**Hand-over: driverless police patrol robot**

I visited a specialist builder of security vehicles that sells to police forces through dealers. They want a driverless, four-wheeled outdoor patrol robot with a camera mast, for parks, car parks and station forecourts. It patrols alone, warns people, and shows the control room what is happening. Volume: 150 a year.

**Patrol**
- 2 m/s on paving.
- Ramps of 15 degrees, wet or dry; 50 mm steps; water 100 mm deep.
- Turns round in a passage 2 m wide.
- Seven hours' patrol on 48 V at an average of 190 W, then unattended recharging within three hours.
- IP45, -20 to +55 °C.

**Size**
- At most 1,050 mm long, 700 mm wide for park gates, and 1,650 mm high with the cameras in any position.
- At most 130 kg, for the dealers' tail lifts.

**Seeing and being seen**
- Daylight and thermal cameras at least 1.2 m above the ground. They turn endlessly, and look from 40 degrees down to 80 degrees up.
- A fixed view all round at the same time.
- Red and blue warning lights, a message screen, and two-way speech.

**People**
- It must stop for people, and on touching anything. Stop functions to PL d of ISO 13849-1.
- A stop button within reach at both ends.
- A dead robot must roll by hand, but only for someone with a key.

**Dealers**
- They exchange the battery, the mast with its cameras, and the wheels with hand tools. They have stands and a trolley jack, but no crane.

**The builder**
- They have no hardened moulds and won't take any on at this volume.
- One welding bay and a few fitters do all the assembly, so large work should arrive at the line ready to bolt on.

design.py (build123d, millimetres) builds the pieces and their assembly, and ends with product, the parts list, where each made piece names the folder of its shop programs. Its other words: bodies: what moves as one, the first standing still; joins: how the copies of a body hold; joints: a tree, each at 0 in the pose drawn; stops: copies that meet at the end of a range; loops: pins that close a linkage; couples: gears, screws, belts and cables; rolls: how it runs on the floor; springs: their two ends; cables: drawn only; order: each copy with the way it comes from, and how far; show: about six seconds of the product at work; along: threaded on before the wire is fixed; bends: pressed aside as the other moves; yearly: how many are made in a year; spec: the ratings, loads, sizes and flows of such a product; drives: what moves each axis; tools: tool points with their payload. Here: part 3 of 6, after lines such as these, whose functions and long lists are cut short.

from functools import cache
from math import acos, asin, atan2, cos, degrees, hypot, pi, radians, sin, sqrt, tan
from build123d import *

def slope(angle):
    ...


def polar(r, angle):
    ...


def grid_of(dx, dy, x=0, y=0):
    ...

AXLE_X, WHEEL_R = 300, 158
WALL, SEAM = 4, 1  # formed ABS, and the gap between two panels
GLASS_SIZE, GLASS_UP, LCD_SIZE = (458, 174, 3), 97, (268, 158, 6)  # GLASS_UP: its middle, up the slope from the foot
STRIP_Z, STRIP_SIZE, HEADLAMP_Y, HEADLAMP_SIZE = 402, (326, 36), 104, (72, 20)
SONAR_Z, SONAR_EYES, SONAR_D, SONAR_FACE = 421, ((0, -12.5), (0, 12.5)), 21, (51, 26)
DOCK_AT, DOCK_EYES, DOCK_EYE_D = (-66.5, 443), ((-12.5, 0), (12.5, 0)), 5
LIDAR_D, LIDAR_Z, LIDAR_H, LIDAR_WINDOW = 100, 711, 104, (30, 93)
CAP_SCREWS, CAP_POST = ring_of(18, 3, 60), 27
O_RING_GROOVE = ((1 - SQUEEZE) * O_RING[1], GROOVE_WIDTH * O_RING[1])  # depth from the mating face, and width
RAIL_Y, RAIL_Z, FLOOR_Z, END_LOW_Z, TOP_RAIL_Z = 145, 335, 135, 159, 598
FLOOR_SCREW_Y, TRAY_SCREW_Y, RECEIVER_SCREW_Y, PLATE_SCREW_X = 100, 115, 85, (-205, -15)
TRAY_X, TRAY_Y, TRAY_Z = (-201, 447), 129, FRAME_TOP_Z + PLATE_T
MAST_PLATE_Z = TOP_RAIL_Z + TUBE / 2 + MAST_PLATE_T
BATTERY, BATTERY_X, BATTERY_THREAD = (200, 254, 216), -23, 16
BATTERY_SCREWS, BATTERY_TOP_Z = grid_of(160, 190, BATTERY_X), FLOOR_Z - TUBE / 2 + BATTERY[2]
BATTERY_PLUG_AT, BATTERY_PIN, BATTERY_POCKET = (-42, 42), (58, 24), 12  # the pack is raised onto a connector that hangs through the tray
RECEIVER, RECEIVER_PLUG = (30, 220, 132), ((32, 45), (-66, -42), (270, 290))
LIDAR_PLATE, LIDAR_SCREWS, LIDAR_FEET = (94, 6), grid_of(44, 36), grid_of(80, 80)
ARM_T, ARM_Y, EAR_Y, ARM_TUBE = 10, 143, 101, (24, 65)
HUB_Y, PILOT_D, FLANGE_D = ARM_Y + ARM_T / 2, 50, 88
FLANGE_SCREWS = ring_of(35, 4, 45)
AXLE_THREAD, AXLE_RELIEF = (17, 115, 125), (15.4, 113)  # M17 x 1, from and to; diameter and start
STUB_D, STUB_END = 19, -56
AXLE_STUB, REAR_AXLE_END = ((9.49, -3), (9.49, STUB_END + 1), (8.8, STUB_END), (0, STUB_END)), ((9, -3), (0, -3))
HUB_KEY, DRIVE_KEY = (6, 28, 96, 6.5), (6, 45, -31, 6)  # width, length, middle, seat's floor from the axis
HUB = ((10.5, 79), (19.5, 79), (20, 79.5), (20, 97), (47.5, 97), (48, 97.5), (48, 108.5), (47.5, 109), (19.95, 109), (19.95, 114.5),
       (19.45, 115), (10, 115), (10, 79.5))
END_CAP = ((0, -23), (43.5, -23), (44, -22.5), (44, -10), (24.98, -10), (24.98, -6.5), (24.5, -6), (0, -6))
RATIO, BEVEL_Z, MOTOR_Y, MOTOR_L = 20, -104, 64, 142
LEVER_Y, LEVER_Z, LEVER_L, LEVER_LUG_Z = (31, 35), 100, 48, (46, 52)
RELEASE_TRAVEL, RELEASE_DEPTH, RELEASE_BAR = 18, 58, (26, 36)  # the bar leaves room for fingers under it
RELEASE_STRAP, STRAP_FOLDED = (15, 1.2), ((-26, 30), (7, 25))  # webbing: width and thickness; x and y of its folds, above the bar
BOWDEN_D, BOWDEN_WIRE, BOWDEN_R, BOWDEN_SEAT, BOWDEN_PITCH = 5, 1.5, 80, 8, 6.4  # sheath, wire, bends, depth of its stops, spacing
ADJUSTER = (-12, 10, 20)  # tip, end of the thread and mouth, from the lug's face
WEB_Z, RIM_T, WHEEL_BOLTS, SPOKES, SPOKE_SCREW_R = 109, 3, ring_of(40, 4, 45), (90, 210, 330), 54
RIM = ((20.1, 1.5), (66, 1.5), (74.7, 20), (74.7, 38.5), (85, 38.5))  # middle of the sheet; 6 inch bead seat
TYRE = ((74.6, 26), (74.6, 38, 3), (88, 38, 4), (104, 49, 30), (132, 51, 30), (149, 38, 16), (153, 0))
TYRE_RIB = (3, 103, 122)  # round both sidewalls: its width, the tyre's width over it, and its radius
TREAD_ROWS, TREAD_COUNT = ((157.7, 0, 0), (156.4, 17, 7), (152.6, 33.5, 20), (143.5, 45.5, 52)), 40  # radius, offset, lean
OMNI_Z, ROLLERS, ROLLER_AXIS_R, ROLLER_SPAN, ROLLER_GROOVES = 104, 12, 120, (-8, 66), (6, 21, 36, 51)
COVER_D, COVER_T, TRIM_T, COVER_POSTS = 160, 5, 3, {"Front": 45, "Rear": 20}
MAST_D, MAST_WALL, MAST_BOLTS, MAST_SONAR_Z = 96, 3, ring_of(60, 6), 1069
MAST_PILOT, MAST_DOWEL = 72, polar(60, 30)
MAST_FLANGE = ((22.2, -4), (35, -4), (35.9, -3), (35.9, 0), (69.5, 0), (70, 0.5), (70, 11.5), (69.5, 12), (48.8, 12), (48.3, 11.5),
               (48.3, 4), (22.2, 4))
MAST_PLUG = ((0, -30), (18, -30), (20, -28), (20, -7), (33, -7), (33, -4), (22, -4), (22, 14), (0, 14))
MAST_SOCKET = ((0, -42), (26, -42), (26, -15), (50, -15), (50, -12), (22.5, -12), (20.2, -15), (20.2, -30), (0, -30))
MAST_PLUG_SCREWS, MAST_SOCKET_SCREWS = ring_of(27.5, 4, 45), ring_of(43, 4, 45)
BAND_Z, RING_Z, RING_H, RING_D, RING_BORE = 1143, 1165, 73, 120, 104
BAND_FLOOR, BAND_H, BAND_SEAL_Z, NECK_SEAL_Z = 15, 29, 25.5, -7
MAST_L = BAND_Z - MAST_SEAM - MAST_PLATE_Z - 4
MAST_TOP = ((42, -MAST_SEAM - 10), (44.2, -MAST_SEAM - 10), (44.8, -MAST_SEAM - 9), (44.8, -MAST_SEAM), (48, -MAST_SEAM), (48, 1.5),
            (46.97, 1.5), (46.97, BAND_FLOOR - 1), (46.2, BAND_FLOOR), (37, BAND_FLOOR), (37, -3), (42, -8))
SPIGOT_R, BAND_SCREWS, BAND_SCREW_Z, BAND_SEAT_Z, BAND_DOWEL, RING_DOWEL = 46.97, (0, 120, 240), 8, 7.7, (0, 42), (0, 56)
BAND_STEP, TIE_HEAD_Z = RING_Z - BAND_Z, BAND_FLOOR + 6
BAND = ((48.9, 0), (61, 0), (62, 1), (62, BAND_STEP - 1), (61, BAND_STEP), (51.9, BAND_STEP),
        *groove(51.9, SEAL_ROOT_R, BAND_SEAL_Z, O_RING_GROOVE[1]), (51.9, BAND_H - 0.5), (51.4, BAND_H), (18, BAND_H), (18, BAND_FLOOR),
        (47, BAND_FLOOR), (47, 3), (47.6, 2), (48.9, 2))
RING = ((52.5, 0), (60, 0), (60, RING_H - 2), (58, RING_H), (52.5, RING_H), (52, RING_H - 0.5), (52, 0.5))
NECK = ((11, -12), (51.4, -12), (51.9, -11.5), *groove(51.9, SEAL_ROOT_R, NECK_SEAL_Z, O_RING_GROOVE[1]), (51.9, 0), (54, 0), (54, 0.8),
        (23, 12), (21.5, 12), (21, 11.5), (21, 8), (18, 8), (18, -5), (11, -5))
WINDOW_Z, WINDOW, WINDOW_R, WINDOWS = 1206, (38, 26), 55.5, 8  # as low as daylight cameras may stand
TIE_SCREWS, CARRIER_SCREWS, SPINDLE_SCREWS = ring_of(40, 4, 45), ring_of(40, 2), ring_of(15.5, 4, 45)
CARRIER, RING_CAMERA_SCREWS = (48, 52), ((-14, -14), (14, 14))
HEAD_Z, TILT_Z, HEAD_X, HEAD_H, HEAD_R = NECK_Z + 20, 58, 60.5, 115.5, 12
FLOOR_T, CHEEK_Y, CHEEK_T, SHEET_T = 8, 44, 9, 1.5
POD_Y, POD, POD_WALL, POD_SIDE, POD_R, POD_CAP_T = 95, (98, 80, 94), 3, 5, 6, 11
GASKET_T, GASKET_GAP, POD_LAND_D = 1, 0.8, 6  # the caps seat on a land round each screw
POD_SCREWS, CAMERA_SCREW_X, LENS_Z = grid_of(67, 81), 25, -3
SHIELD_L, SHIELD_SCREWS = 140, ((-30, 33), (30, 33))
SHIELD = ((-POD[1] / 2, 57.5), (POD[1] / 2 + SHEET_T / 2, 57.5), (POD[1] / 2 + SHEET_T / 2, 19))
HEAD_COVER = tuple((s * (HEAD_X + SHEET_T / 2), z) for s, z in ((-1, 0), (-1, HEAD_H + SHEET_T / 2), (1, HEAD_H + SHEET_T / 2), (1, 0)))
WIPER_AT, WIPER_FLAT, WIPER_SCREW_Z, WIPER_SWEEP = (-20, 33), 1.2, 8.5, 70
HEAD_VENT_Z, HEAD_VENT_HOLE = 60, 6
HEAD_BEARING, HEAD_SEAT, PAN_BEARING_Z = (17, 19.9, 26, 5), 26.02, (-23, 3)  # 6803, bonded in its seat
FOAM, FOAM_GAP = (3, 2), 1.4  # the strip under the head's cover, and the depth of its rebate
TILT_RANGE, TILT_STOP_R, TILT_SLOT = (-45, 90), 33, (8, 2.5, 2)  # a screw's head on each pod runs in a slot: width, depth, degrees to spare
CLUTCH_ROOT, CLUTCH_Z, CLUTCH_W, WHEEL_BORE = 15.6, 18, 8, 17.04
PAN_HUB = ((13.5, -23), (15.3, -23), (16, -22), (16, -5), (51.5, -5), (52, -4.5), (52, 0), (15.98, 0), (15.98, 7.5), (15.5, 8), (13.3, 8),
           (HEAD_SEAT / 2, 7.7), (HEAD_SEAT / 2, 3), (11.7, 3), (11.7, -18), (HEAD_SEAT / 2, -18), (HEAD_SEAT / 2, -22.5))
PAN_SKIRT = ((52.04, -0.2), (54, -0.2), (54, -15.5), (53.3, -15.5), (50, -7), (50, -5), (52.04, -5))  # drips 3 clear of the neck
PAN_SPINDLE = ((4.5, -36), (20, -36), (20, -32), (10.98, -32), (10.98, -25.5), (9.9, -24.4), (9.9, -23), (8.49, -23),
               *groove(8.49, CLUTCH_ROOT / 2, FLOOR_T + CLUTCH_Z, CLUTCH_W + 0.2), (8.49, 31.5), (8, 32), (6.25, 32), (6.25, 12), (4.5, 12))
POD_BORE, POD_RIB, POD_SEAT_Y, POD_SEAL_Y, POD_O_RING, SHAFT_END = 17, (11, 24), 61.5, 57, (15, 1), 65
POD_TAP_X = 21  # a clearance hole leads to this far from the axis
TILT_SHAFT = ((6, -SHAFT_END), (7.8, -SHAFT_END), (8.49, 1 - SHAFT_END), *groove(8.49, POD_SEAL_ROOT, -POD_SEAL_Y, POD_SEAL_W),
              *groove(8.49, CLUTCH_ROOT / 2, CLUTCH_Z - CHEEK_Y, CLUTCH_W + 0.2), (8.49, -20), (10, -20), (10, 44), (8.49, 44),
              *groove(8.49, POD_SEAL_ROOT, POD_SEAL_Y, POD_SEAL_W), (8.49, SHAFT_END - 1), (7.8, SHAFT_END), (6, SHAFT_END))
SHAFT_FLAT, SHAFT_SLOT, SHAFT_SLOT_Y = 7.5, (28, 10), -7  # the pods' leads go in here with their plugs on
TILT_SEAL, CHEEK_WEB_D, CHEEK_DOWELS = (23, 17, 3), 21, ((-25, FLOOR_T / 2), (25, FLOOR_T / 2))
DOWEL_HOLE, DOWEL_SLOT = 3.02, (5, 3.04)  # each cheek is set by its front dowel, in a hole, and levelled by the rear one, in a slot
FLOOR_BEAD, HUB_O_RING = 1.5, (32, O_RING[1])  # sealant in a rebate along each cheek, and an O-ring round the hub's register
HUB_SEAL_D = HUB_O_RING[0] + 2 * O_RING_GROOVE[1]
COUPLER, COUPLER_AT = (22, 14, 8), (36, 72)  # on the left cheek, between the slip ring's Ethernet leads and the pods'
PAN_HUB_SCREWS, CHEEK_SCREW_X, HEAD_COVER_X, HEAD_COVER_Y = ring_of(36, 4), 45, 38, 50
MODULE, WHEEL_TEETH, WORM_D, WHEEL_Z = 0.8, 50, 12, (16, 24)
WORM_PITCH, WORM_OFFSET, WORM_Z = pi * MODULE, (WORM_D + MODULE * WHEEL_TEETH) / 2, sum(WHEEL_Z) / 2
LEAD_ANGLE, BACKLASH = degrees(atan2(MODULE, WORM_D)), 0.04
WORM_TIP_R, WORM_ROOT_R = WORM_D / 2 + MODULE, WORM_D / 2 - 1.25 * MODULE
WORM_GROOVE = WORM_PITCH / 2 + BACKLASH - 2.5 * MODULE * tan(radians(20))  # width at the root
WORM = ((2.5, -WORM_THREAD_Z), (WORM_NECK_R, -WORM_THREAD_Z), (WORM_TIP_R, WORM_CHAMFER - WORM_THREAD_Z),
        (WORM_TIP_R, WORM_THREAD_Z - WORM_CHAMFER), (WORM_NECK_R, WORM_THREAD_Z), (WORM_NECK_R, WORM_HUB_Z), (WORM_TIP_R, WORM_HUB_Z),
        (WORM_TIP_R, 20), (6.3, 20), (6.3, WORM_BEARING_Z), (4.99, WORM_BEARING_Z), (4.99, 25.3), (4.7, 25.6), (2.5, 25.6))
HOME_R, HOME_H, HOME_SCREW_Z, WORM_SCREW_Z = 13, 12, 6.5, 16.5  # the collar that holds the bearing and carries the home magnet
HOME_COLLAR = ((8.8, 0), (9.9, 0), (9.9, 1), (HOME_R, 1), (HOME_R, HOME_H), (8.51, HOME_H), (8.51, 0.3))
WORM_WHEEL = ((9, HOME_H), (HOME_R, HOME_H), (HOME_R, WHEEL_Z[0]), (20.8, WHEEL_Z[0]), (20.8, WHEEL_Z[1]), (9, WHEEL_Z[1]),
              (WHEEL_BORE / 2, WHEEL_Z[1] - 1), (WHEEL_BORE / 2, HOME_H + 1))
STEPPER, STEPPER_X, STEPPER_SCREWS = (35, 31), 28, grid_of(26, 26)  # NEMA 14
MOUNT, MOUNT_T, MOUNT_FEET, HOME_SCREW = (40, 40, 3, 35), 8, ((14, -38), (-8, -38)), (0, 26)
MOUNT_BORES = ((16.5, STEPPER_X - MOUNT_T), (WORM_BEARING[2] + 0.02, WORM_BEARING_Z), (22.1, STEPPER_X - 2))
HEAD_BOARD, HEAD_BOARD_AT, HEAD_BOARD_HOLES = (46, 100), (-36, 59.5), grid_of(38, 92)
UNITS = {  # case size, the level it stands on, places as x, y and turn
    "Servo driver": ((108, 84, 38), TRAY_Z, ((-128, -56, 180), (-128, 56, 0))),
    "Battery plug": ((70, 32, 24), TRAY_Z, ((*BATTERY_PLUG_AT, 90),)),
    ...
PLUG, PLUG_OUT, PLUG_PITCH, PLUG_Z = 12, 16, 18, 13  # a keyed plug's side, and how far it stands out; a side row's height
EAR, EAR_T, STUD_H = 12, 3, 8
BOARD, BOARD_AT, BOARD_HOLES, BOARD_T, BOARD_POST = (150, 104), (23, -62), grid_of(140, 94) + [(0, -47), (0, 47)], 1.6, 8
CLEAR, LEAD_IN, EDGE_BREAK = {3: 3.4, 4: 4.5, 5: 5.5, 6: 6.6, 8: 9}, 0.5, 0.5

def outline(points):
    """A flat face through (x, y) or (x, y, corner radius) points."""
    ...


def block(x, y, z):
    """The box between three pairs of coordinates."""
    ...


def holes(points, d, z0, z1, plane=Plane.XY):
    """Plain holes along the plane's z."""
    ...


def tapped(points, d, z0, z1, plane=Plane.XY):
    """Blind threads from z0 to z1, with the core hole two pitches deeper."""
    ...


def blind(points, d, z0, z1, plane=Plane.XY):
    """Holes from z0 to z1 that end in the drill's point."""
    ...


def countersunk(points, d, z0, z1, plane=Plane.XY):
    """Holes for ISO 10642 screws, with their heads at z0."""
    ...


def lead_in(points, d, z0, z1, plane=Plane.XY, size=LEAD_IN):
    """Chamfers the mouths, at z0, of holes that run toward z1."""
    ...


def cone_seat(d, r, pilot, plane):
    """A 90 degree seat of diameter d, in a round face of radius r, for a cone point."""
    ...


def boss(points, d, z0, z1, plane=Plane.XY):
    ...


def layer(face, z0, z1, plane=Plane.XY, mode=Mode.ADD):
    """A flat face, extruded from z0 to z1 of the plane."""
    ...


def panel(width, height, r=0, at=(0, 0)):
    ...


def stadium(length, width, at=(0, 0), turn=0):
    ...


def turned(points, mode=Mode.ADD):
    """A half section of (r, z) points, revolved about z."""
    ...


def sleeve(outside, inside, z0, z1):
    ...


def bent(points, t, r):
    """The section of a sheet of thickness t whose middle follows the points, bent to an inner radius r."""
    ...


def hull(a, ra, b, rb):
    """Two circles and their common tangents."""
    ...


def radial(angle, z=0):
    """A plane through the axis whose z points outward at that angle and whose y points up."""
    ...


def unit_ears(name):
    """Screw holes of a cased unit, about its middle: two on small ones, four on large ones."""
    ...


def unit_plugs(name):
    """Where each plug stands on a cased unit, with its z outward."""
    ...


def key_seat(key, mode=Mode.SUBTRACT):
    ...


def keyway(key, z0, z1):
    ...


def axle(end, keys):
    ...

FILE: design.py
def make_drive_axle():
    return axle(AXLE_STUB, (HUB_KEY, DRIVE_KEY))


def make_rear_axle():
    return axle(REAR_AXLE_END, (HUB_KEY,))


def make_key(size):
    with BuildPart() as key:
        key_seat(size, Mode.ADD)
    return key.part


def make_hub():
    with BuildPart() as hub:
        turned(HUB)
        keyway(HUB_KEY, 70, 120)
        holes(WHEEL_BOLTS, 8, 90, 110)
    return hub.part


def make_axle_lock_nut():
    with BuildPart() as nut:
        sleeve(28, AXLE_THREAD[0], 0, 6)
        sleeve(24, AXLE_THREAD[0], 6, 8.7)
        for angle in range(0, 360, 90):
            layer(panel(4, 14), 12, 15, radial(angle), Mode.SUBTRACT)
    return nut.part


def make_end_cap():
    with BuildPart() as cap:
        turned(END_CAP)
        holes(FLANGE_SCREWS, 6, END_CAP[0][1], -ARM_T)
    return cap.part


def make_ring(outside, inside, height):
    """Bearing rings, shaft seals, bump stops and washers."""
    with BuildPart() as ring:
        sleeve(outside, inside, 0, height)
    return ring.part


def make_o_ring(bore, cord):
    with BuildPart() as ring:
        Torus((bore + cord) / 2, cord / 2)
    return ring.part


def make_circlip(seat, width, t, way):
    """A tapered ring with two eyes, on a shaft (way 1) or in a bore (way -1)."""
    eyes = [(seat / 2 + way * 0.7 * width, side * 1.25 * width) for side in (-1, 1)]
    with BuildPart() as clip:
        with BuildSketch():
            Circle(seat / 2 + 2 * width * (way > 0))
            with Locations((-way * width / 4, 0)):
                Circle(seat / 2 + way * 0.75 * width, mode=Mode.INTERSECT if way > 0 else Mode.SUBTRACT)
            with Locations(*eyes):
                Circle(0.85 * width)
                Circle(0.35 * width, mode=Mode.SUBTRACT)
            Circle(seat / 2, mode=Mode.SUBTRACT if way > 0 else Mode.INTERSECT)
            Rectangle(seat, 2, align=(Align.MIN, Align.CENTER), mode=Mode.SUBTRACT)
        extrude(amount=t)
    return clip.part


UPRIGHT = Plane((0, 0, BEVEL_Z), x_dir=(1, 0, 0), z_dir=(0, 1, 0))  # the motor's axis


def make_reducer_case():
    with BuildPart() as case:
        layer(panel(62, 62, 5), -24, -ARM_T)
        boss([(0, 0)], PILOT_D - 0.03, -ARM_T, 4 - ARM_T)
        boss([(0, 0)], 60, BEVEL_Z + 30, -24)
        layer(panel(62, 62, 6), BEVEL_Z - 30, BEVEL_Z + 30)
        boss([(0, 0)], 56, 30, MOTOR_Y - 12, UPRIGHT)
        layer(panel(62, 62, 5), MOTOR_Y - 12, MOTOR_Y, UPRIGHT)
        holes(FLANGE_SCREWS, 6, -24, -ARM_T)
        holes(FLANGE_SCREWS, 5, MOTOR_Y - 12, MOTOR_Y, UPRIGHT)
        holes([(0, 0)], 30, -66, 0)
        holes([(0, 0)], 38, -66, -58)
        holes([(0, 0)], 14, BEVEL_Z, -66)
        holes([(0, 0)], 24, -10, MOTOR_Y, UPRIGHT)
        holes([(0, 0)], 38, 36, 44, UPRIGHT)
        holes([(0, 0)], PILOT_D, MOTOR_Y - 4, MOTOR_Y, UPRIGHT)
    return case.part


def make_reducer_output():
    with BuildPart() as output:
        turned(((0, BEVEL_Z + 12.2), (6.9, BEVEL_Z + 12.2), (6.9, -65.9), (18.9, -65.9), (18.9, -58.1), (14.95, -58.1), (14.95, -7),
                (STUB_D / 2 + LEAD_IN, -7), (STUB_D / 2, -7 - LEAD_IN), (STUB_D / 2, STUB_END - 2), (0, STUB_END - 2)))
        keyway(DRIVE_KEY, STUB_END - 2, 0)
    return output.part


def make_reducer_input():
    with BuildPart() as shaft:
        boss([(0, 0)], 23.9, -9.9, MOTOR_Y - 6, UPRIGHT)
        boss([(0, 0)], 37.8, 36.1, 43.9, UPRIGHT)  # its bearing
        holes([(0, 0)], 14, MOTOR_Y - 32, MOTOR_Y, UPRIGHT)
        layer(panel(9.3, 5, 0, (4.65, 0)), MOTOR_Y - 32, MOTOR_Y, UPRIGHT, Mode.SUBTRACT)
    return shaft.part


def lever_lugs():
    return [(side * LEVER_L, sum(LEVER_Y) / 2) for side in (-1, 1)]


def make_servo_stator():
    """60 mm frame: flange, stator, brake and encoder cap, with two sockets, and a tapped lug for the release cable on either side."""
    with BuildPart() as motor:
        layer(panel(60, 60, 5), 0, 8)
        layer(outline([(x * a, y * b) for a, b, flip in ((1, 1, 1), (-1, 1, -1), (-1, -1, 1), (1, -1, -1))
                       for x, y in ((30, 11), (11, 30))[::flip]]), 8, MOTOR_L - 22)
        boss([(0, 0)], 58, 8, MOTOR_L)
        boss([(0, 0)], PILOT_D - 0.03, -3, 0)
        for z in (95, 128):
            add(block((-9, 9), (-40, -28), (z - 8, z + 8)))
        add(block((-LEVER_L, LEVER_L), (30, LEVER_Y[1] + 3), LEVER_LUG_Z))
        boss(lever_lugs(), 13, *LEVER_LUG_Z)
        holes(lever_lugs(), 6, *LEVER_LUG_Z)
        holes([(0, LEVER_Z)], 6.06, -20, -31, Plane.XZ)
        holes([(0, LEVER_Z)], 10.2, -19.9, -23.1, Plane.XZ)
        holes(FLANGE_SCREWS, CLEAR[5], 0, 8)
        holes([(0, 0)], 14.1, -3, MOTOR_L - 10)
        holes([(0, 0)], 33, 18, 78)
    return motor.part


def make_servo_rotor():
    with BuildPart() as rotor:
        turned(((0, -30), (7, -30), (7, 18.1), (16, 18.1), (16, 77.9), (7, 77.9), (7, MOTOR_L - 12), (0, MOTOR_L - 12)))
        add(block((0, 9), (-2.5, 2.5), (-28, -8)))
    return rotor.part


def make_brake_lever():
    """Its cam lifts the brake's armature against the springs, which also return it."""
    with BuildPart() as lever:
        layer(hull((0, 0), 8, (LEVER_L, 0), 5), -LEVER_Y[0], -LEVER_Y[1], Plane.XZ)
        boss([(0, 0)], 6, -20, -LEVER_Y[0], Plane.XZ)
        boss([(0, 0)], 10, -20, -23, Plane.XZ)
    return lever.part


def make_cable_adjuster():
    """A hollow screw whose cup stops the sheath; it sets the wire's free play to 1, and has 6 to spare each way."""
    (tip, neck, mouth), cup = ADJUSTER, BOWDEN_D / 2 + 0.1
    with BuildPart() as adjuster:
        turned(((1, tip), (2.5, tip), (3, tip + 0.5), (3, neck), (4, neck), (4, mouth), (cup, mouth), (cup, mouth - BOWDEN_SEAT),
                (1, mouth - BOWDEN_SEAT)))
    return adjuster.part


def make_release_body():
    stops = [(side * BOWDEN_PITCH / 2, 0) for side in (-1, 1)]
    with BuildPart() as body:
        turned(((0, -RELEASE_DEPTH), (11, -RELEASE_DEPTH), (11, 0), (15, 0), (15, 3), (13, 4), (4.03, 4), (4.03, RELEASE_TRAVEL - 42),
                (8.05, RELEASE_TRAVEL - 42), (8.05, -46), (0, -46)))
        holes(stops, BOWDEN_D + 0.2, -RELEASE_DEPTH, BOWDEN_SEAT - RELEASE_DEPTH)
        holes(stops, 2, -RELEASE_DEPTH, -46)
    return body.part


def make_release_handle():
    """Held out, it frees both brakes, and its switch holds the drives off; let go, it springs back."""
    with BuildPart() as handle:
        turned(((0, -46), (8, -46), (8, -42), (4, -42), (4, RELEASE_BAR[0]), (0, RELEASE_BAR[0])))
        layer(stadium(56, 12), *RELEASE_BAR)
    return handle.part


def make_release_strap():
    """Webbing with a hand loop, sewn round the handle's bar and drawn folded, as it lies behind the flap."""
    (width, t), (z0, z1) = RELEASE_STRAP, RELEASE_BAR
    with BuildPart() as strap:
        add(block((5, 5 + width), (-6 - t, 6 + t), (z0 - t, z1 + t)))
        add(block(*STRAP_FOLDED, (z1 - 1 - width, z1 - 1)))
        add(block((0, 30), (-6, 6), (z0, z1)), mode=Mode.SUBTRACT)
    return strap.part


def spoke_screws():
    return [polar(SPOKE_SCREW_R, a) for a in SPOKES]


def make_rim_half():
    with BuildPart() as rim:
        revolve(Plane.XZ * bent(RIM, RIM_T, 3), Axis.Z)
        holes(WHEEL_BOLTS, 8.5, 0, RIM_T)
        holes(spoke_screws(), CLEAR[4], 0, RIM_T)
    return rim.part


def make_tyre():
    """Foam-filled, with staggered rows of six-sided tread blocks."""
    section = TYRE + tuple((r, -z, *rest) for r, z, *rest in TYRE[-2::-1])
    lug = outline([(-10.5, 0), (-5.5, -7.2), (5.5, -7.2), (10.5, 0), (5.5, 7.2), (-5.5, 7.2)])
    with BuildPart() as tyre:
        turned(section)
        turned([(r, z, 1) for r, z in grid_of(*TYRE_RIB)])
        blocks = []
        for row, (r, offset, lean) in enumerate(TREAD_ROWS):
            for side in (-1, 1)[not offset:]:
                one = layer(lug, -8, 0, Plane((r, 0, side * offset), x_dir=(0, 1, 0),
                                              z_dir=(cos(radians(lean)), 0, side * sin(radians(lean)))), Mode.PRIVATE)
                blocks += [one.rotate(Axis.Z, 360 * (k + row % 2 / 2) / TREAD_COUNT) for k in range(TREAD_COUNT)]
        add(blocks, clean=False)
    return tyre.part


def roller_radius(u):
    return sqrt(WHEEL_R ** 2 - u * u) - ROLLER_AXIS_R


def roller_place(k):
    """Roller k in its wheel: its own z runs along the rim and its x outward."""
    return Rot(0, 0, 360 * k / ROLLERS) * Plane((ROLLER_AXIS_R, 0, OMNI_Z), x_dir=(1, 0, 0), z_dir=(0, 1, 0)).location


def make_omni_roller():
    """A ribbed cone whose cupped mouth takes the small end of the next."""
    u0, u1 = ROLLER_SPAN
    with BuildPart() as roller:
        with BuildSketch(Plane.XZ):
            with BuildLine():
                ThreePointArc(*[(roller_radius(u), u) for u in (u0, (u0 + u1) / 2, u1)])
                Polyline((roller_radius(u1), u1), (5.05, u1), (5.05, 20), (12, 20), (24.5, 4), (31, -2), (35, u0), (roller_radius(u0), u0))
            make_face()
            with Locations(*[(roller_radius(u), u) for u in ROLLER_GROOVES]):
                Rectangle(6, 3, mode=Mode.SUBTRACT)
        revolve(axis=Axis.Z)
    return roller.part


def make_omni_frame():
    """Drum and web, with an arm and an axle for each roller."""
    u1 = ROLLER_SPAN[1]
    arm = outline([(-52, 20), (-40, 27), (-35, 38), (-30.8, 52), (-24.8, u1 + 1.2), (6, u1 + 1.2), (6, u1 + 6), (-30, u1 + 6), (-35.5, 52),
                   (-39.5, 38), (-52, 33)])
    with BuildPart() as one:
        layer(arm, -6, 6, Plane.XZ)
        turned(((0, 10), (7, 10), (7, 19.9), (5, 19.9), (5, u1 + 0.1), (6, u1 + 0.1), (6, u1 + 3), (0, u1 + 3)))
    with BuildPart() as frame:
        turned(((20.1, WEB_Z), (72, WEB_Z), (72, OMNI_Z - 24), (78, OMNI_Z - 24), (78, OMNI_Z + 26), (72, OMNI_Z + 26),
                (72, WEB_Z + 2 * RIM_T), (20.1, WEB_Z + 2 * RIM_T)))
        add([roller_place(k) * one.part for k in range(ROLLERS)])
        holes(WHEEL_BOLTS, 8.5, WEB_Z, WEB_Z + 2 * RIM_T)
        holes(spoke_screws(), 4, WEB_Z, WEB_Z + 2 * RIM_T)
    return frame.part

def star(tip, tip_half, root_half, corner, throat):
    """The three-armed outline on a wheel cover."""
    points = []
    for a in SPOKES:
        points += [(*tuple(Vector(tip, s * tip_half).rotate(Axis.Z, a))[:2], corner)
                   for s in (-1, 1)] + [(*polar(root_half / sin(radians(60)), a + 60), throat)]
    return outline(points)


def make_wheel_cover():
    with BuildPart() as cover:
        boss([(0, 0)], COVER_D + 6, 0, COVER_T)
        holes(spoke_screws(), CLEAR[4], 0, COVER_T)
    return cover.part


def make_wheel_trim():
    """A ring, thicker between the spokes, round the outline of a star."""
    with BuildPart() as trim_ring:
        with BuildSketch():
            Circle(COVER_D / 2)
            with BuildSketch(mode=Mode.PRIVATE) as opening:
                Circle(COVER_D / 2 - 4)
                for angle in SPOKES:
                    with Locations(polar(26, angle)):
                        Circle(98, mode=Mode.INTERSECT)
            add(opening.sketch, mode=Mode.SUBTRACT)
            add(star(68.5, 16, 22, 9, 9))
            with PolarLocations(72, len(SPOKES), SPOKES[0]):
                Rectangle(10, 4)  # three ties between star and ring
            add(star(64, 11.5, 17.5, 4.5, 13.5), mode=Mode.SUBTRACT)
        extrude(amount=TRIM_T)
    return trim_ring.part


def make_spoke_plate():
    with BuildPart() as plate:
        layer(stadium(40, 12, (40, 0)), 0, TRIM_T)
        countersunk([(SPOKE_SCREW_R, 0)], 4, TRIM_T, 0)
    return plate.part


def make_centre_cap():
    with BuildPart() as cap:
        boss([(0, 0)], 30, 0, TRIM_T)
    return cap.part


# ================================================================ mast and camera ring
def make_mast_flange():
    with BuildPart() as flange:
        turned(MAST_FLANGE)
        holes(MAST_BOLTS, CLEAR[8], 0, 12)
        holes([MAST_DOWEL], 4.1, 0, 12)
        lead_in([MAST_DOWEL], 4.1, 0, 12)
        holes(MAST_PLUG_SCREWS, 3, -4, 4)
    return flange.part


def make_mast_plug():
    with BuildPart() as plug:
        turned(MAST_PLUG)
        add(block((19, 22), (-2, 2), (-27, -7)))  # its key
        holes(MAST_PLUG_SCREWS, CLEAR[3], -7, -4)
    return plug.part


def make_mast_socket():
    with BuildPart() as socket:
        turned(MAST_SOCKET)
        add(block((19, 22.4), (-2.2, 2.2), (-30, -12)), mode=Mode.SUBTRACT)
        holes(MAST_SOCKET_SCREWS, CLEAR[4], -15, -12)
    return socket.part


def make_mast_top():
    with BuildPart() as top:
        turned(MAST_TOP)
        blind([BAND_DOWEL], 4, BAND_FLOOR, BAND_FLOOR - 7)
        for angle in BAND_SCREWS:
            cone_seat(6, SPIGOT_R, 2, radial(angle, BAND_SEAT_Z))
    return top.part


def mast_eyes():
    return [(across, MAST_SONAR_Z - MAST_PLATE_Z - 4) for _, across in SONAR_EYES]


def make_mast_tube():
    with BuildPart() as tube:
        sleeve(MAST_D, MAST_D - 2 * MAST_WALL, 0, MAST_L)
        holes(mast_eyes(), SONAR_D, 0, MAST_D, radial(180))
    return tube.part


def make_ring_band():
    with BuildPart() as band:
        turned(BAND)
        holes(TIE_SCREWS, CLEAR[4], BAND_FLOOR, BAND_H)
        holes(TIE_SCREWS, 8, BAND_FLOOR, TIE_HEAD_Z)
        holes(CARRIER_SCREWS, 3, BAND_FLOOR, BAND_H)
        holes([BAND_DOWEL], 4.1, BAND_FLOOR, BAND_FLOOR + 6)
        lead_in([BAND_DOWEL], 4.1, BAND_FLOOR, BAND_H)
        blind([RING_DOWEL], 3, BAND_STEP, BAND_STEP - 6)
        for angle in BAND_SCREWS:
            holes([(0, BAND_SCREW_Z)], 6, 45, 65, radial(angle))
    return band.part


def make_camera_ring():
    with BuildPart() as ring:
        turned(RING)
        blind([RING_DOWEL], 3.1, 0, 5)
        for k in range(WINDOWS):
            plane = radial(360 * k / WINDOWS, WINDOW_Z - RING_Z)
            layer(stadium(*WINDOW, turn=90), WINDOW_R, RING_D, plane, Mode.SUBTRACT)
            layer(stadium(WINDOW[0] - 5, WINDOW[1] - 5, turn=90), 45, WINDOW_R, plane, Mode.SUBTRACT)
    return ring.part


def make_ring_window():
    with BuildPart() as window:
        layer(stadium(WINDOW[0] - 0.4, WINDOW[1] - 0.4, turn=90), 0, 3)
    return window.part


def make_camera_carrier():
    """A square post on a foot, with a camera on each face."""
    side, height = CARRIER
    with BuildPart() as carrier:
        boss([(0, 0)], RING_BORE - 8, 0, 3)
        layer(panel(side, side, 4), 0, height)
        layer(panel(side - 6, side - 6, 2), 0, height, mode=Mode.SUBTRACT)
        holes(TIE_SCREWS, 5, 0, 3)
        holes(CARRIER_SCREWS, CLEAR[3], 0, 3)
        for angle in range(0, 360, 90):
            plane = radial(angle, WINDOW_Z - BAND_Z - BAND_H)
            boss(RING_CAMERA_SCREWS, 5.5, side / 2 - 8, side / 2, plane)
            holes(RING_CAMERA_SCREWS, 1.8, 15, side, plane)
            holes([(0, 0), (0, -24)], 12, 15, side, plane)
    return carrier.part


def make_neck():
    with BuildPart() as neck:
        turned(NECK)
        tapped(TIE_SCREWS, 4, -12, -2)
        holes(SPINDLE_SCREWS, 3, -12, -5)
    return neck.part


# ================================================================ pan-tilt head
def make_pan_spindle():
    with BuildPart() as spindle:
        turned(PAN_SPINDLE)
        holes(SPINDLE_SCREWS, CLEAR[3], -36, -32)
        add(block((SHAFT_FLAT, 10), (-6, 6), (FLOOR_T + HOME_SCREW_Z - 4, FLOOR_T + HOME_SCREW_Z + 4)).rotate(Axis.Z, 270),
            mode=Mode.SUBTRACT)
    return spindle.part


def make_pan_hub():
    with BuildPart() as hub:
        turned(PAN_HUB)
        holes(PAN_HUB_SCREWS, 4, -5, 0)
    return hub.part


def make_pan_skirt():
    with BuildPart() as skirt:
        turned(PAN_SKIRT)
    return skirt.part


PAN_DRIVE = Plane.XY.offset(FLOOR_T)  # each worm drive stands on a plate, about its wheel's axis
TILT_DRIVE = Plane((0, CHEEK_Y, TILT_Z), x_dir=(-1, 0, 0), z_dir=(0, -1, 0))
WORM_AXIS = Plane((0, -WORM_OFFSET, WORM_Z), x_dir=(0, 1, 0), z_dir=(1, 0, 0))


def make_head_floor():
    """Its screws go in with thread sealant."""
    with BuildPart() as floor:
        layer(panel(2 * HEAD_X, 2 * CHEEK_Y), 0, FLOOR_T - FOAM[0])
        layer(panel(2 * (HEAD_X - FOAM_GAP), 2 * CHEEK_Y), 0, FLOOR_T - FLOOR_BEAD)
        layer(panel(2 * (HEAD_X - FOAM_GAP), 2 * (CHEEK_Y - FLOOR_BEAD)), 0, FLOOR_T)
        holes([(0, 0)], 32, 0, FLOOR_T)
        holes([(0, 0)], HUB_SEAL_D, 0, O_RING_GROOVE[0])
        countersunk(PAN_HUB_SCREWS, 4, FLOOR_T, 0)
        holes([*MOUNT_FEET, HOME_SCREW], 3, 0, FLOOR_T)
        for angle in (90, 270):
            tapped([(-CHEEK_SCREW_X, FLOOR_T / 2), (CHEEK_SCREW_X, FLOOR_T / 2)], 3, CHEEK_Y, CHEEK_Y - 9, radial(angle))
            blind(CHEEK_DOWELS, 3, CHEEK_Y, CHEEK_Y - 6, radial(angle))
    return floor.part


def make_floor_bead():
    """Sealant, laid proud in the floor's rebate and pressed flat by the cheek."""
    with BuildPart() as bead:
        layer(panel(2 * (HEAD_X - FOAM_GAP), FLOOR_BEAD), 0, FLOOR_BEAD)
    return bead.part


def cheek_dowels(side):
    """The front and the rear dowel, in a cheek's own x and y."""
    return [(side * x, z) for x, z in CHEEK_DOWELS]


def cheek_threads(side):
    """Tapped holes in a cheek, in the head's x and z: the tilt drive on the right, the board on the left."""
    if side > 0:
        return [(-x, TILT_Z - y) for x, y in (*MOUNT_FEET, HOME_SCREW)]
    return [(HEAD_BOARD_AT[0] + x, HEAD_BOARD_AT[1] + y) for x, y in HEAD_BOARD_HOLES]


def cheek_outline(grow=0):
    x, z, r = HEAD_X + grow, HEAD_H + grow, HEAD_R + grow
    return outline([(-x, 0), (x, 0), (x, z, r), (-x, z, r)])


def stop_slot(side):
    """Ends the tilt just past its range, so that a hand can't wind up the pods' cables."""
    width, _, spare = TILT_SLOT
    with BuildSketch(mode=Mode.PRIVATE) as slot:
        with BuildLine(mode=Mode.PRIVATE):
            path = CenterArc((0, TILT_Z), TILT_STOP_R, 270 - side * (TILT_RANGE[0] - spare),
                             -side * (TILT_RANGE[1] - TILT_RANGE[0] + 2 * spare))
        SlotArc(path, width)
    face = slot.sketch.face()
    return face if face.normal_at().Z > 0 else -face


def cheek(side):
    """Drawn with its inner face up, at z = 0."""
    front, rear = cheek_dowels(side)
    with BuildPart() as plate:
        layer(cheek_outline(), -CHEEK_T, -FOAM[0])
        layer(cheek_outline(-FOAM_GAP), -CHEEK_T, 0)
        layer(stop_slot(side), -CHEEK_T, TILT_SLOT[1] - CHEEK_T, mode=Mode.SUBTRACT)
        holes([(0, TILT_Z)], HEAD_SEAT, -HEAD_BEARING[3], 0)
        holes([(0, TILT_Z)], CHEEK_WEB_D, -CHEEK_T, 0)
        holes([(0, TILT_Z)], TILT_SEAL[0], -CHEEK_T, TILT_SEAL[2] - CHEEK_T)
        holes([front], DOWEL_HOLE, -5, 0)
        layer(stadium(*DOWEL_SLOT, rear), -5, 0, mode=Mode.SUBTRACT)
        lead_in([(0, TILT_Z)], HEAD_SEAT, 0, -1)
        lead_in([(0, TILT_Z)], TILT_SEAL[0], -CHEEK_T, 0)
        lead_in(CHEEK_DOWELS, DOWEL_HOLE, 0, -1)
        tapped([(side * x, z) for x, z in cheek_threads(side)], 3, 0, -6)
        countersunk([(-CHEEK_SCREW_X, FLOOR_T / 2), (CHEEK_SCREW_X, FLOOR_T / 2)], 3, -CHEEK_T, 0)
        tapped([(s * HEAD_COVER_X, CHEEK_Y - HEAD_COVER_Y) for s in (-1, 1)], 3, HEAD_H, HEAD_H - 7, radial(90))
    return plate.part


def make_right_cheek():
    return cheek(1)


def make_left_cheek():
    return cheek(-1)


def head_cover_screws():
    return grid_of(2 * HEAD_COVER_X, 2 * HEAD_COVER_Y)


def make_head_seal():
    """One loop of foam strip, over both cheeks and along both ends of the floor."""
    width, t = FOAM
    with BuildPart() as seal:
        layer(cheek_outline(t - FOAM_GAP), -CHEEK_Y - width, CHEEK_Y + width, Plane.XZ)
        layer(cheek_outline(-FOAM_GAP), -CHEEK_Y - width, CHEEK_Y + width, Plane.XZ, Mode.SUBTRACT)
        layer(panel(3 * HEAD_X, 2 * CHEEK_Y), FLOOR_T, 2 * HEAD_H, mode=Mode.SUBTRACT)
        layer(panel(3 * HEAD_X, 3 * CHEEK_Y), 0, FLOOR_T - width, mode=Mode.SUBTRACT)
    return seal.part


def make_head_cover():
    """Its ends are bent 3 degrees past square and press on the foam, at 75 MPa."""
    with BuildPart() as cover:
        layer(bent(HEAD_COVER, SHEET_T, HEAD_R), -CHEEK_Y - CHEEK_T, CHEEK_Y + CHEEK_T, Plane.XZ)
        holes(head_cover_screws(), CLEAR[3], HEAD_H - 1, HEAD_H + 3)
        holes([(0, HEAD_VENT_Z)], HEAD_VENT_HOLE, 0, HEAD_X + 3, radial(180))
    return cover.part


def make_head_vent():
    with BuildPart() as vent:
        turned(((0, -4), (2.6, -4), (2.9, -3.5), (2.9, 0), (5, 0), (5, 2, 1), (0, 2.5)))
    return vent.part


def make_lead_coupler():
    with BuildPart() as coupler:
        layer(panel(*COUPLER[:2], 1), 0, COUPLER[2])
    return coupler.part


def shaft_slot(inset=0):
    return stadium(SHAFT_SLOT[0] - 2 * inset, SHAFT_SLOT[1] - 2 * inset, (0, -SHAFT_SLOT_Y), 90)


def make_tilt_shaft():
    with BuildPart() as shaft:
        turned(TILT_SHAFT)
        layer(shaft_slot(), 0, 12, radial(0), Mode.SUBTRACT)
        for end in (-1, 1):
            for angle in (90, 270):
                cone_seat(4, 8.49, 1.5, radial(angle, end * POD_SEAT_Y))
        add(block((SHAFT_FLAT, 10), (-6, 6), (HOME_SCREW_Z - CHEEK_Y - 4, HOME_SCREW_Z - CHEEK_Y + 4)), mode=Mode.SUBTRACT)
    return shaft.part


def make_shaft_grommet():
    with BuildPart() as grommet:
        layer(shaft_slot(-0.1), 6, 11, radial(0))
        layer(shaft_slot(0.9), 6, 11, radial(0), Mode.SUBTRACT)
    return grommet.part


def make_worm():
    """Single start, right hand; a groove lies on +x at z = 0."""
    half, top = WORM_GROOVE / 2, WORM_TIP_R + 0.2
    flank = half + (top - WORM_ROOT_R) * slope(20)
    gap = Plane.XZ * outline([(WORM_ROOT_R, -half), (top, -flank), (top, flank), (WORM_ROOT_R, half)])
    turn = Solid.sweep(gap, Wire([Edge.make_helix(WORM_PITCH, WORM_PITCH, WORM_D / 2)]), is_frenet=True)
    with BuildPart() as worm:
        turned(WORM)
        for k in range(-4, 4):
            add(Pos(0, 0, k * WORM_PITCH) * turn, mode=Mode.SUBTRACT)
        holes([(0, WORM_SCREW_Z)], 3, 0, 8, radial(180))
    return worm.part


def wheel_outline():
    """Involute teeth, one of them on +x."""
    pitch_r = MODULE * WHEEL_TEETH / 2
    base, root, tip = pitch_r * cos(radians(20)), pitch_r - 1.25 * MODULE, pitch_r + MODULE
    involute = lambda r: degrees(sqrt(r * r / base ** 2 - 1) - acos(base / r))
    half = lambda r: degrees((WORM_PITCH / 2 - BACKLASH) / 2 / pitch_r) + involute(pitch_r) - involute(r)
    edges, step = [], 360 / WHEEL_TEETH
    for k in range(WHEEL_TEETH):
        up, down = ([polar(r, k * step + s * half(r)) for r in (root, pitch_r, tip)] for s in (-1, 1))
        edges += [Edge.make_three_point_arc(*up), Edge.make_line(up[2], down[2]), Edge.make_three_point_arc(*down[::-1]),
                  Edge.make_line(down[0], polar(root, (k + 1) * step - half(root)))]
    return Face(Wire(edges))


def make_worm_wheel():
    z0, z1 = WHEEL_Z
    twist = degrees((z1 - z0) * slope(LEAD_ANGLE) / (MODULE * WHEEL_TEETH / 2))
    with BuildPart() as wheel:
        add(Pos(0, 0, z0) * Solid.extrude_linear_with_rotation(wheel_outline().rotate(Axis.Z, -90 - twist / 2), (0, 0, 0), (0, 0, z1 - z0),
            twist))
        boss([(0, 0)], 2 * HOME_R, HOME_H, z0)
        turned(((0, HOME_H), (0, z1), *WORM_WHEEL[-3:], WORM_WHEEL[0]), Mode.SUBTRACT)
    return wheel.part


def make_clutch_ring():
    with BuildPart() as ring:
        sleeve(WHEEL_BORE + 0.04, CLUTCH_ROOT - 0.04, 0, CLUTCH_W)
        layer(panel(WHEEL_BORE, 1.5, 0, (WHEEL_BORE / 2, 0)), 0, CLUTCH_W, mode=Mode.SUBTRACT)
    return ring.part


def make_home_collar():
    with BuildPart() as collar:
        turned(HOME_COLLAR)
        holes([(0, HOME_SCREW_Z)], 4, 0, HOME_R, radial(270))
        holes([(0, HOME_SCREW_Z)], 3.1, HOME_R - 2.2, HOME_R, radial(90))
        add(Solid.make_cone(0, 1.55, 0.9, radial(90, HOME_SCREW_Z).offset(HOME_R - 3.1)), mode=Mode.SUBTRACT)
    return collar.part


def make_motor_mount():
    foot, upright, wall, length = MOUNT
    with BuildPart() as mount:
        layer(outline([(STEPPER_X, 0), (STEPPER_X, upright), (STEPPER_X - MOUNT_T, upright), (STEPPER_X - MOUNT_T, wall),
                       (STEPPER_X - foot, wall), (STEPPER_X - foot, 0)]), WORM_OFFSET - length / 2, WORM_OFFSET + length / 2, Plane.XZ)
        for d, floor in MOUNT_BORES:
            holes([(0, 0)], d, floor, STEPPER_X, WORM_AXIS)
        lead_in([(0, 0)], MOUNT_BORES[1][0], MOUNT_BORES[2][1], 0, WORM_AXIS)
        lead_in([(0, 0)], MOUNT_BORES[2][0], STEPPER_X, 0, WORM_AXIS)
        countersunk(STEPPER_SCREWS, 3, STEPPER_X - MOUNT_T, STEPPER_X, WORM_AXIS)
        holes([(0, 0)], 2 * HOME_R + 2, 0, wall)
        holes(MOUNT_FEET, CLEAR[3], 0, wall)  # their play sets the worm's backlash
    return mount.part


def make_stepper_stator():
    side, length = STEPPER
    with BuildPart() as motor:
        add(block((-side / 2, side / 2), (-side / 2, side / 2), (STEPPER_X, STEPPER_X + length)))
        chamfer(motor.edges().filter_by(Axis.Z), 3)
        boss([(0, 0)], 22, STEPPER_X - 2, STEPPER_X)
        holes(STEPPER_SCREWS, 3, STEPPER_X, STEPPER_X + 6)
        holes([(0, 0)], 5.06, STEPPER_X - 2, STEPPER_X + 26)
        holes([(0, 0)], 20.4, STEPPER_X + 4, STEPPER_X + 22)
    return motor.part


def make_stepper_rotor():
    with BuildPart() as rotor:
        turned(((0, STEPPER_X - 24), (2.49, STEPPER_X - 24), (2.49, STEPPER_X + 4.05), (10, STEPPER_X + 4.05), (10, STEPPER_X + 21.95),
                (2.49, STEPPER_X + 21.95), (2.49, STEPPER_X + 25), (0, STEPPER_X + 25)))
        add(block((-3, -2), (-3, 3), (0, STEPPER_X - 5)), mode=Mode.SUBTRACT)
    return rotor.part


def make_home_sensor():
    with BuildPart() as sensor:
        add(block((-4, 4), (14.5, 22), (0, WHEEL_Z[0] - 1.5)))
        add(block((-4, 4), (22, HOME_SCREW[1] + 4), (0, 3)))
        holes([HOME_SCREW], CLEAR[3], 0, 3)
    return sensor.part


def make_slip_ring_case():
    with BuildPart() as case:
        turned(((2.55, 13), (6.2, 13), (6.2, 32), (8, 32), (8, 33.5), (2.55, 33.5), (2.55, 30), (4, 30), (4, 16), (2.55, 16)))
    return case.part


def make_slip_ring_rotor():
    with BuildPart() as rotor:
        turned(((0, 14), (2.5, 14), (2.5, 16.05), (3.9, 16.05), (3.9, 29.95), (2.5, 29.95), (2.5, 37), (0, 37)))
    return rotor.part


def bare_board(size, mounts):
    with BuildPart() as board:
        layer(panel(*size, 2), 0, BOARD_T)
        holes(mounts, 3.2, 0, BOARD_T)
    return board.part


def make_head_board():
    return bare_board(HEAD_BOARD, HEAD_BOARD_HOLES)


def make_chassis_board():
    return bare_board(BOARD, BOARD_HOLES)


def pod_section(rib=False):
    """The extrusion: a rounded tube with a screw port in each corner, and a rib for the tilt shaft."""
    _, w, h = POD
    x, y, port = w / 2, h / 2, 11
    corner = [(x - POD_SIDE, y - port, 1), (x - port, y - port, 4), (x - port, y - POD_WALL, 1)]
    inside = [(a * u, b * v, r) for a, b, flip in ((1, 1, 1), (-1, 1, -1), (-1, -1, 1), (1, -1, -1)) for u, v, r in corner[::flip]]
    if rib:
        inside[6:6] = [(depth - x, side * POD_RIB[1] / 2, 1.5) for side, depth in ((1, POD_SIDE), (1, POD_RIB[0]), (-1, POD_RIB[0]),
                                                                                   (-1, POD_SIDE))]
    return Face(panel(w, h, POD_R).outer_wire(), [outline(inside).outer_wire()])


def make_pod_tube():
    """Along x, with the side toward the head at -y."""
    length, w, h = POD
    with BuildPart() as tube:
        layer(pod_section(rib=True), -length / 2, length / 2, Plane.YZ)
        holes([(POD_SEAT_Y - POD_Y, 0)], 4, -length / 2, length / 2, Plane.YZ)
        for end in (-1, 1):
            tapped(POD_SCREWS, 3, end * length / 2, end * (length / 2 - 9), Plane.YZ)
            holes([(POD_SEAT_Y - POD_Y, 0)], CLEAR[4], end * length / 2, end * POD_TAP_X, Plane.YZ)
        holes([(0, 0)], POD_BORE, 0, w, Plane.XZ)
        lead_in([(0, 0)], POD_BORE, w / 2, 0, Plane.XZ)
        holes(SHIELD_SCREWS, 3, -w, 0, Plane.XZ)
        holes([(0, -TILT_STOP_R)], 4, 0, w, Plane.XZ)
        holes([(-CAMERA_SCREW_X, 0), (CAMERA_SCREW_X, 0)], CLEAR[3], -h, 0)
    return tube.part


def make_pod_gasket():
    with BuildPart() as gasket:
        layer(pod_section(), 0, GASKET_T)
        holes(POD_SCREWS, POD_LAND_D + 0.4, 0, GASKET_T)
    return gasket.part


def pod_cap(window=0, wiper=False):
    """Its outer face is up; it is hollowed from behind."""
    _, w, h = POD
    with BuildPart() as cap:
        layer(panel(w, h, POD_R), 0, POD_CAP_T)
        layer(panel(w - 22, h - 12, 7), 0, POD_CAP_T - 5, mode=Mode.SUBTRACT)
        boss(POD_SCREWS, POD_LAND_D, -GASKET_GAP, 0)
        countersunk(POD_SCREWS, 3, POD_CAP_T, -GASKET_GAP)
        if window:
            holes([(0, LENS_Z)], 52, POD_CAP_T - (2 if window > 40 else 1.5), POD_CAP_T)
            holes([(0, LENS_Z)], window, 0, POD_CAP_T)
        if wiper:
            holes([WIPER_AT], 7, 0, POD_CAP_T)
    return cap.part


def make_pod_back():
    return pod_cap()


def make_zoom_front():
    return pod_cap(46, wiper=True)


def make_thermal_front():
    return pod_cap(22)


def make_sunshield():
    with BuildPart() as shield:
        layer(bent(SHIELD, SHEET_T, 9), -SHIELD_L / 2, SHIELD_L / 2, Plane.YZ)
        fillet(shield.edges().filter_by(Axis.Y).group_by(Axis.Z)[0], 10)
        holes(SHIELD_SCREWS, CLEAR[3], -POD[1], 0, Plane.XZ)
    return shield.part


def camera(body, barrel, length):
    """A camera block on its foot, looking toward -x."""
    floor = POD_WALL - POD[2] / 2
    with BuildPart() as block_camera:
        add(block((length - 46, 44), (-body / 2, body / 2), (LENS_Z - body / 2, LENS_Z + body / 2)))
        boss([(0, LENS_Z)], barrel, -48, length - 46, Plane.YZ)
        add(block((-CAMERA_SCREW_X - 7, CAMERA_SCREW_X + 7), (-14, 14), (floor, floor + 6)))
        add(block((4, 20), (-14, 14), (floor, LENS_Z)))
        holes([(0, LENS_Z)], barrel - 8, -48, -46, Plane.YZ)
        holes([(-CAMERA_SCREW_X, 0), (CAMERA_SCREW_X, 0)], 3, floor, floor + 6)
    return block_camera.part


def make_zoom_camera():
    return camera(50, 46, 18)


def make_thermal_camera():
    return camera(40, 30, 44)


def make_wiper_drive():
    with BuildPart() as drive:
        add(block((-6, 6), (-6, 6), (-34, 0)))
        boss([(0, 0)], 6.9, 0, 6)
        holes([(0, 0)], 3.05, -12, 6)
        holes([(0, 0)], 6, -12, -8)
    return drive.part


def make_wiper_shaft():
    with BuildPart() as shaft:
        turned(((0, -11.95), (2.9, -11.95), (2.9, -8.05), (1.5, -8.05), (1.5, 10.5), (0, 10.5)))
        add(block((-2, 2), (WIPER_FLAT, 2), (WIPER_SCREW_Z - 2, 11)), mode=Mode.SUBTRACT)
    return shaft.part


def make_wiper_arm():
    with BuildPart() as arm:
        boss([(0, 0)], 9, 6.5, 11.5)
        layer(outline([(-3, 0), (3, 0), (-5, -20), (-5, -62), (-9, -62), (-9, -19)]), 8, 10)
        holes([(0, 0)], 3.04, 6.5, 10.5)
        holes([(0, WIPER_SCREW_Z)], 2, 0, 5, radial(90))
    return arm.part


def make_wiper_blade():
    """Its lip is drawn 0.3 into the glass that it presses on."""
    with BuildPart() as blade:
        layer(outline([(-8.5, 8), (-8.5, 7), (-7.4, 4.7), (-6.6, 4.7), (-5.5, 7), (-5.5, 8)]), 20, 62, Plane.XZ)
    return blade.part


# ================================================================ other bought units
def battery_pin(grow=0):
    """The connector's section; one cut corner keys it."""
    (x0, y0), (x1, _), (_, y1), _ = grid_of(BATTERY_PIN[0] + 2 * grow, BATTERY_PIN[1] + 2 * grow)
    return outline([(x0, y0, 4), (x1, y0, 4), (x1, y1 - 8), (x1 - 8, y1), (x0, y1, 4)])


def make_battery():
    """Its contacts lie shrouded in a pocket."""
    length, width, height = BATTERY
    with BuildPart() as pack:
        layer(panel(length, width, 8, (BATTERY_X, 0)), 0, height)
        layer(Pos(*BATTERY_PLUG_AT) * Rot(0, 0, 90) * battery_pin(0.3), height - BATTERY_POCKET, height, mode=Mode.SUBTRACT)
        holes(BATTERY_SCREWS, 6, 0, BATTERY_THREAD)
    return pack.part


def make_battery_plug():
    with BuildPart() as plug:
        add(make_unit("Battery plug"))
        layer(battery_pin(), BATTERY_TOP_Z - BATTERY_POCKET - TRAY_Z, 0)
        chamfer(plug.faces().sort_by(Axis.Z)[0].edges(), 2)
    return plug.part


def receiver_screws():
    return [(s * RECEIVER_SCREW_Y, z) for s in (-1, 1) for z in (END_LOW_Z, RAIL_Z)]


def make_charge_receiver():
    depth, width, height = RECEIVER
    middle = (END_LOW_Z + RAIL_Z) / 2
    with BuildPart() as receiver:
        layer(panel(width, RAIL_Z - END_LOW_Z + 20, 6, (0, middle)), -3, 0, Plane.YZ)
        layer(panel(width, height, 30, (0, middle)), -depth, -3, Plane.YZ)
        layer(panel(width - 60, height - 30, 5, (0, middle)), 0, 32, Plane.YZ)
        add(block(*RECEIVER_PLUG))
        holes(receiver_screws(), CLEAR[5] + 0.5, -3, 0, Plane.YZ)
    return receiver.part


def make_unit(name, fins=0, aerials=0, studs=False):
    """A cased unit on a base with ears, drawn with the plugs of its leads."""
    (length, width, height), plugs = UNITS[name][0], unit_plugs(name).values()
    with BuildPart() as unit:
        layer(panel(length + 2 * EAR, width, 3), 0, EAR_T)
        layer(panel(length, width, 3), 0, height)
        for k in range(fins):
            y = width * ((k + 0.5) / fins - 0.5)
            if not any(plug.position.Z == height and abs(plug.position.Y - y) < PLUG for plug in plugs):
                layer(panel(length, width / fins / 2, 0, (0, y)), height * 0.78, height, mode=Mode.SUBTRACT)
        for plug in plugs:
            layer(panel(PLUG, PLUG, 2), 0, PLUG_OUT, Plane(plug))
        if studs:
            boss([(-length * 0.3, 0), (length * 0.3, 0)], 8, height, height + STUD_H)
        if aerials:
            boss([(length * ((k + 0.5) / aerials - 0.5), width / 2 - 9) for k in range(aerials)], 9, height, height + 46)
        holes(unit_ears(name), CLEAR[4], 0, EAR_T)
    return unit.part


def make_lidar_base():
    with BuildPart() as base:
        turned(((0, 0), (LIDAR_D / 2, 0), (LIDAR_D / 2, LIDAR_WINDOW[0]), (5.03, LIDAR_WINDOW[0]), (5.03, 16), (9, 16), (9, 11), (0, 11)))
        boss([(0, 0)], 14, -12, 0)
        holes(LIDAR_SCREWS, 4, 0, 8)
    return base.part

def make_lidar_window():
    with BuildPart() as window:
        sleeve(LIDAR_D, LIDAR_D - 6, *LIDAR_WINDOW)
    return window.part


def make_lidar_lid():
    with BuildPart() as lid:
        turned(((47, LIDAR_WINDOW[1]), (LIDAR_D / 2, LIDAR_WINDOW[1]), (LIDAR_D / 2, LIDAR_H, 1), (0, LIDAR_H), (0, LIDAR_H - 3),
                (47, LIDAR_H - 3)))
        boss(CAP_SCREWS, 10, LIDAR_H - 10, LIDAR_H)
        holes(CAP_SCREWS, 4, LIDAR_H - 8, LIDAR_H)
    return lid.part


def make_lidar_rotor():
    """Turntable, optical block with its two lenses, and the processing board on top."""
    with BuildPart() as rotor:
        turned(((0, 11.1), (8.9, 11.1), (8.9, 15.9), (5, 15.9), (5, 31), (44, 31), (44, 35), (0, 35)))
        add(block((-26, 24), (-31, 31), (35, 84)))
        boss([(-15, 60), (15, 60)], 27, -33, -26, Plane.YZ)
        boss([(0, 0)], 86, 84, 86)
    return rotor.part


def make_display_glass():
    with BuildPart() as glass:
        layer(panel(*GLASS_SIZE[:2], 9), 0, GLASS_SIZE[2])
    return glass.part


def make_display():
    with BuildPart() as lcd:
        layer(panel(*LCD_SIZE[:2], 2), -LCD_SIZE[2], 0)
        layer(panel(130, 70, 3), -LCD_SIZE[2] - 10, -LCD_SIZE[2])
    return lcd.part


def make_lamp_strip():
    with BuildPart() as strip:
        layer(stadium(*STRIP_SIZE), 0, 2)
        for side in (-1, 1):
            layer(stadium(HEADLAMP_SIZE[0] - 3, HEADLAMP_SIZE[1] - 3, (side * HEADLAMP_Y, 0)), 0, 2, mode=Mode.SUBTRACT)
    return strip.part


def make_headlamp():
    with BuildPart() as lamp:
        layer(stadium(*HEADLAMP_SIZE), -20, 0)
        layer(stadium(HEADLAMP_SIZE[0] - 3.6, HEADLAMP_SIZE[1] - 3.6), 0, 1)
        boss([(x, 0) for x in (-24, -8, 8, 24)], 13, 1, 2.5)
    return lamp.part


def make_sonar(proud=1.5, seat=0):
    """Two transducers in one case; seat is the radius of the mast, for the one that sits on it."""
    with BuildPart() as sonar:
        layer(stadium(*SONAR_FACE, turn=90), -8 * bool(seat), proud)
        if seat:
            holes([(0, -seat)], 2 * seat, -30, 30, Plane.YZ)
        boss(SONAR_EYES, SONAR_D - 0.4, -18, 0)
        with BuildSketch(Plane.XY.offset(proud)):
            with Locations(*SONAR_EYES):
                Circle(9.5)
                Circle(7.5, mode=Mode.SUBTRACT)
        extrude(amount=-1.2, mode=Mode.SUBTRACT)
    return sonar.part


def make_dock_sensor():
    """Two infrared eyes that find the charger."""
    with BuildPart() as sensor:
        layer(panel(40, 14, 3), -WALL - 8, -WALL)
        boss(DOCK_EYES, DOCK_EYE_D, -WALL, 0.5)
    return sensor.part
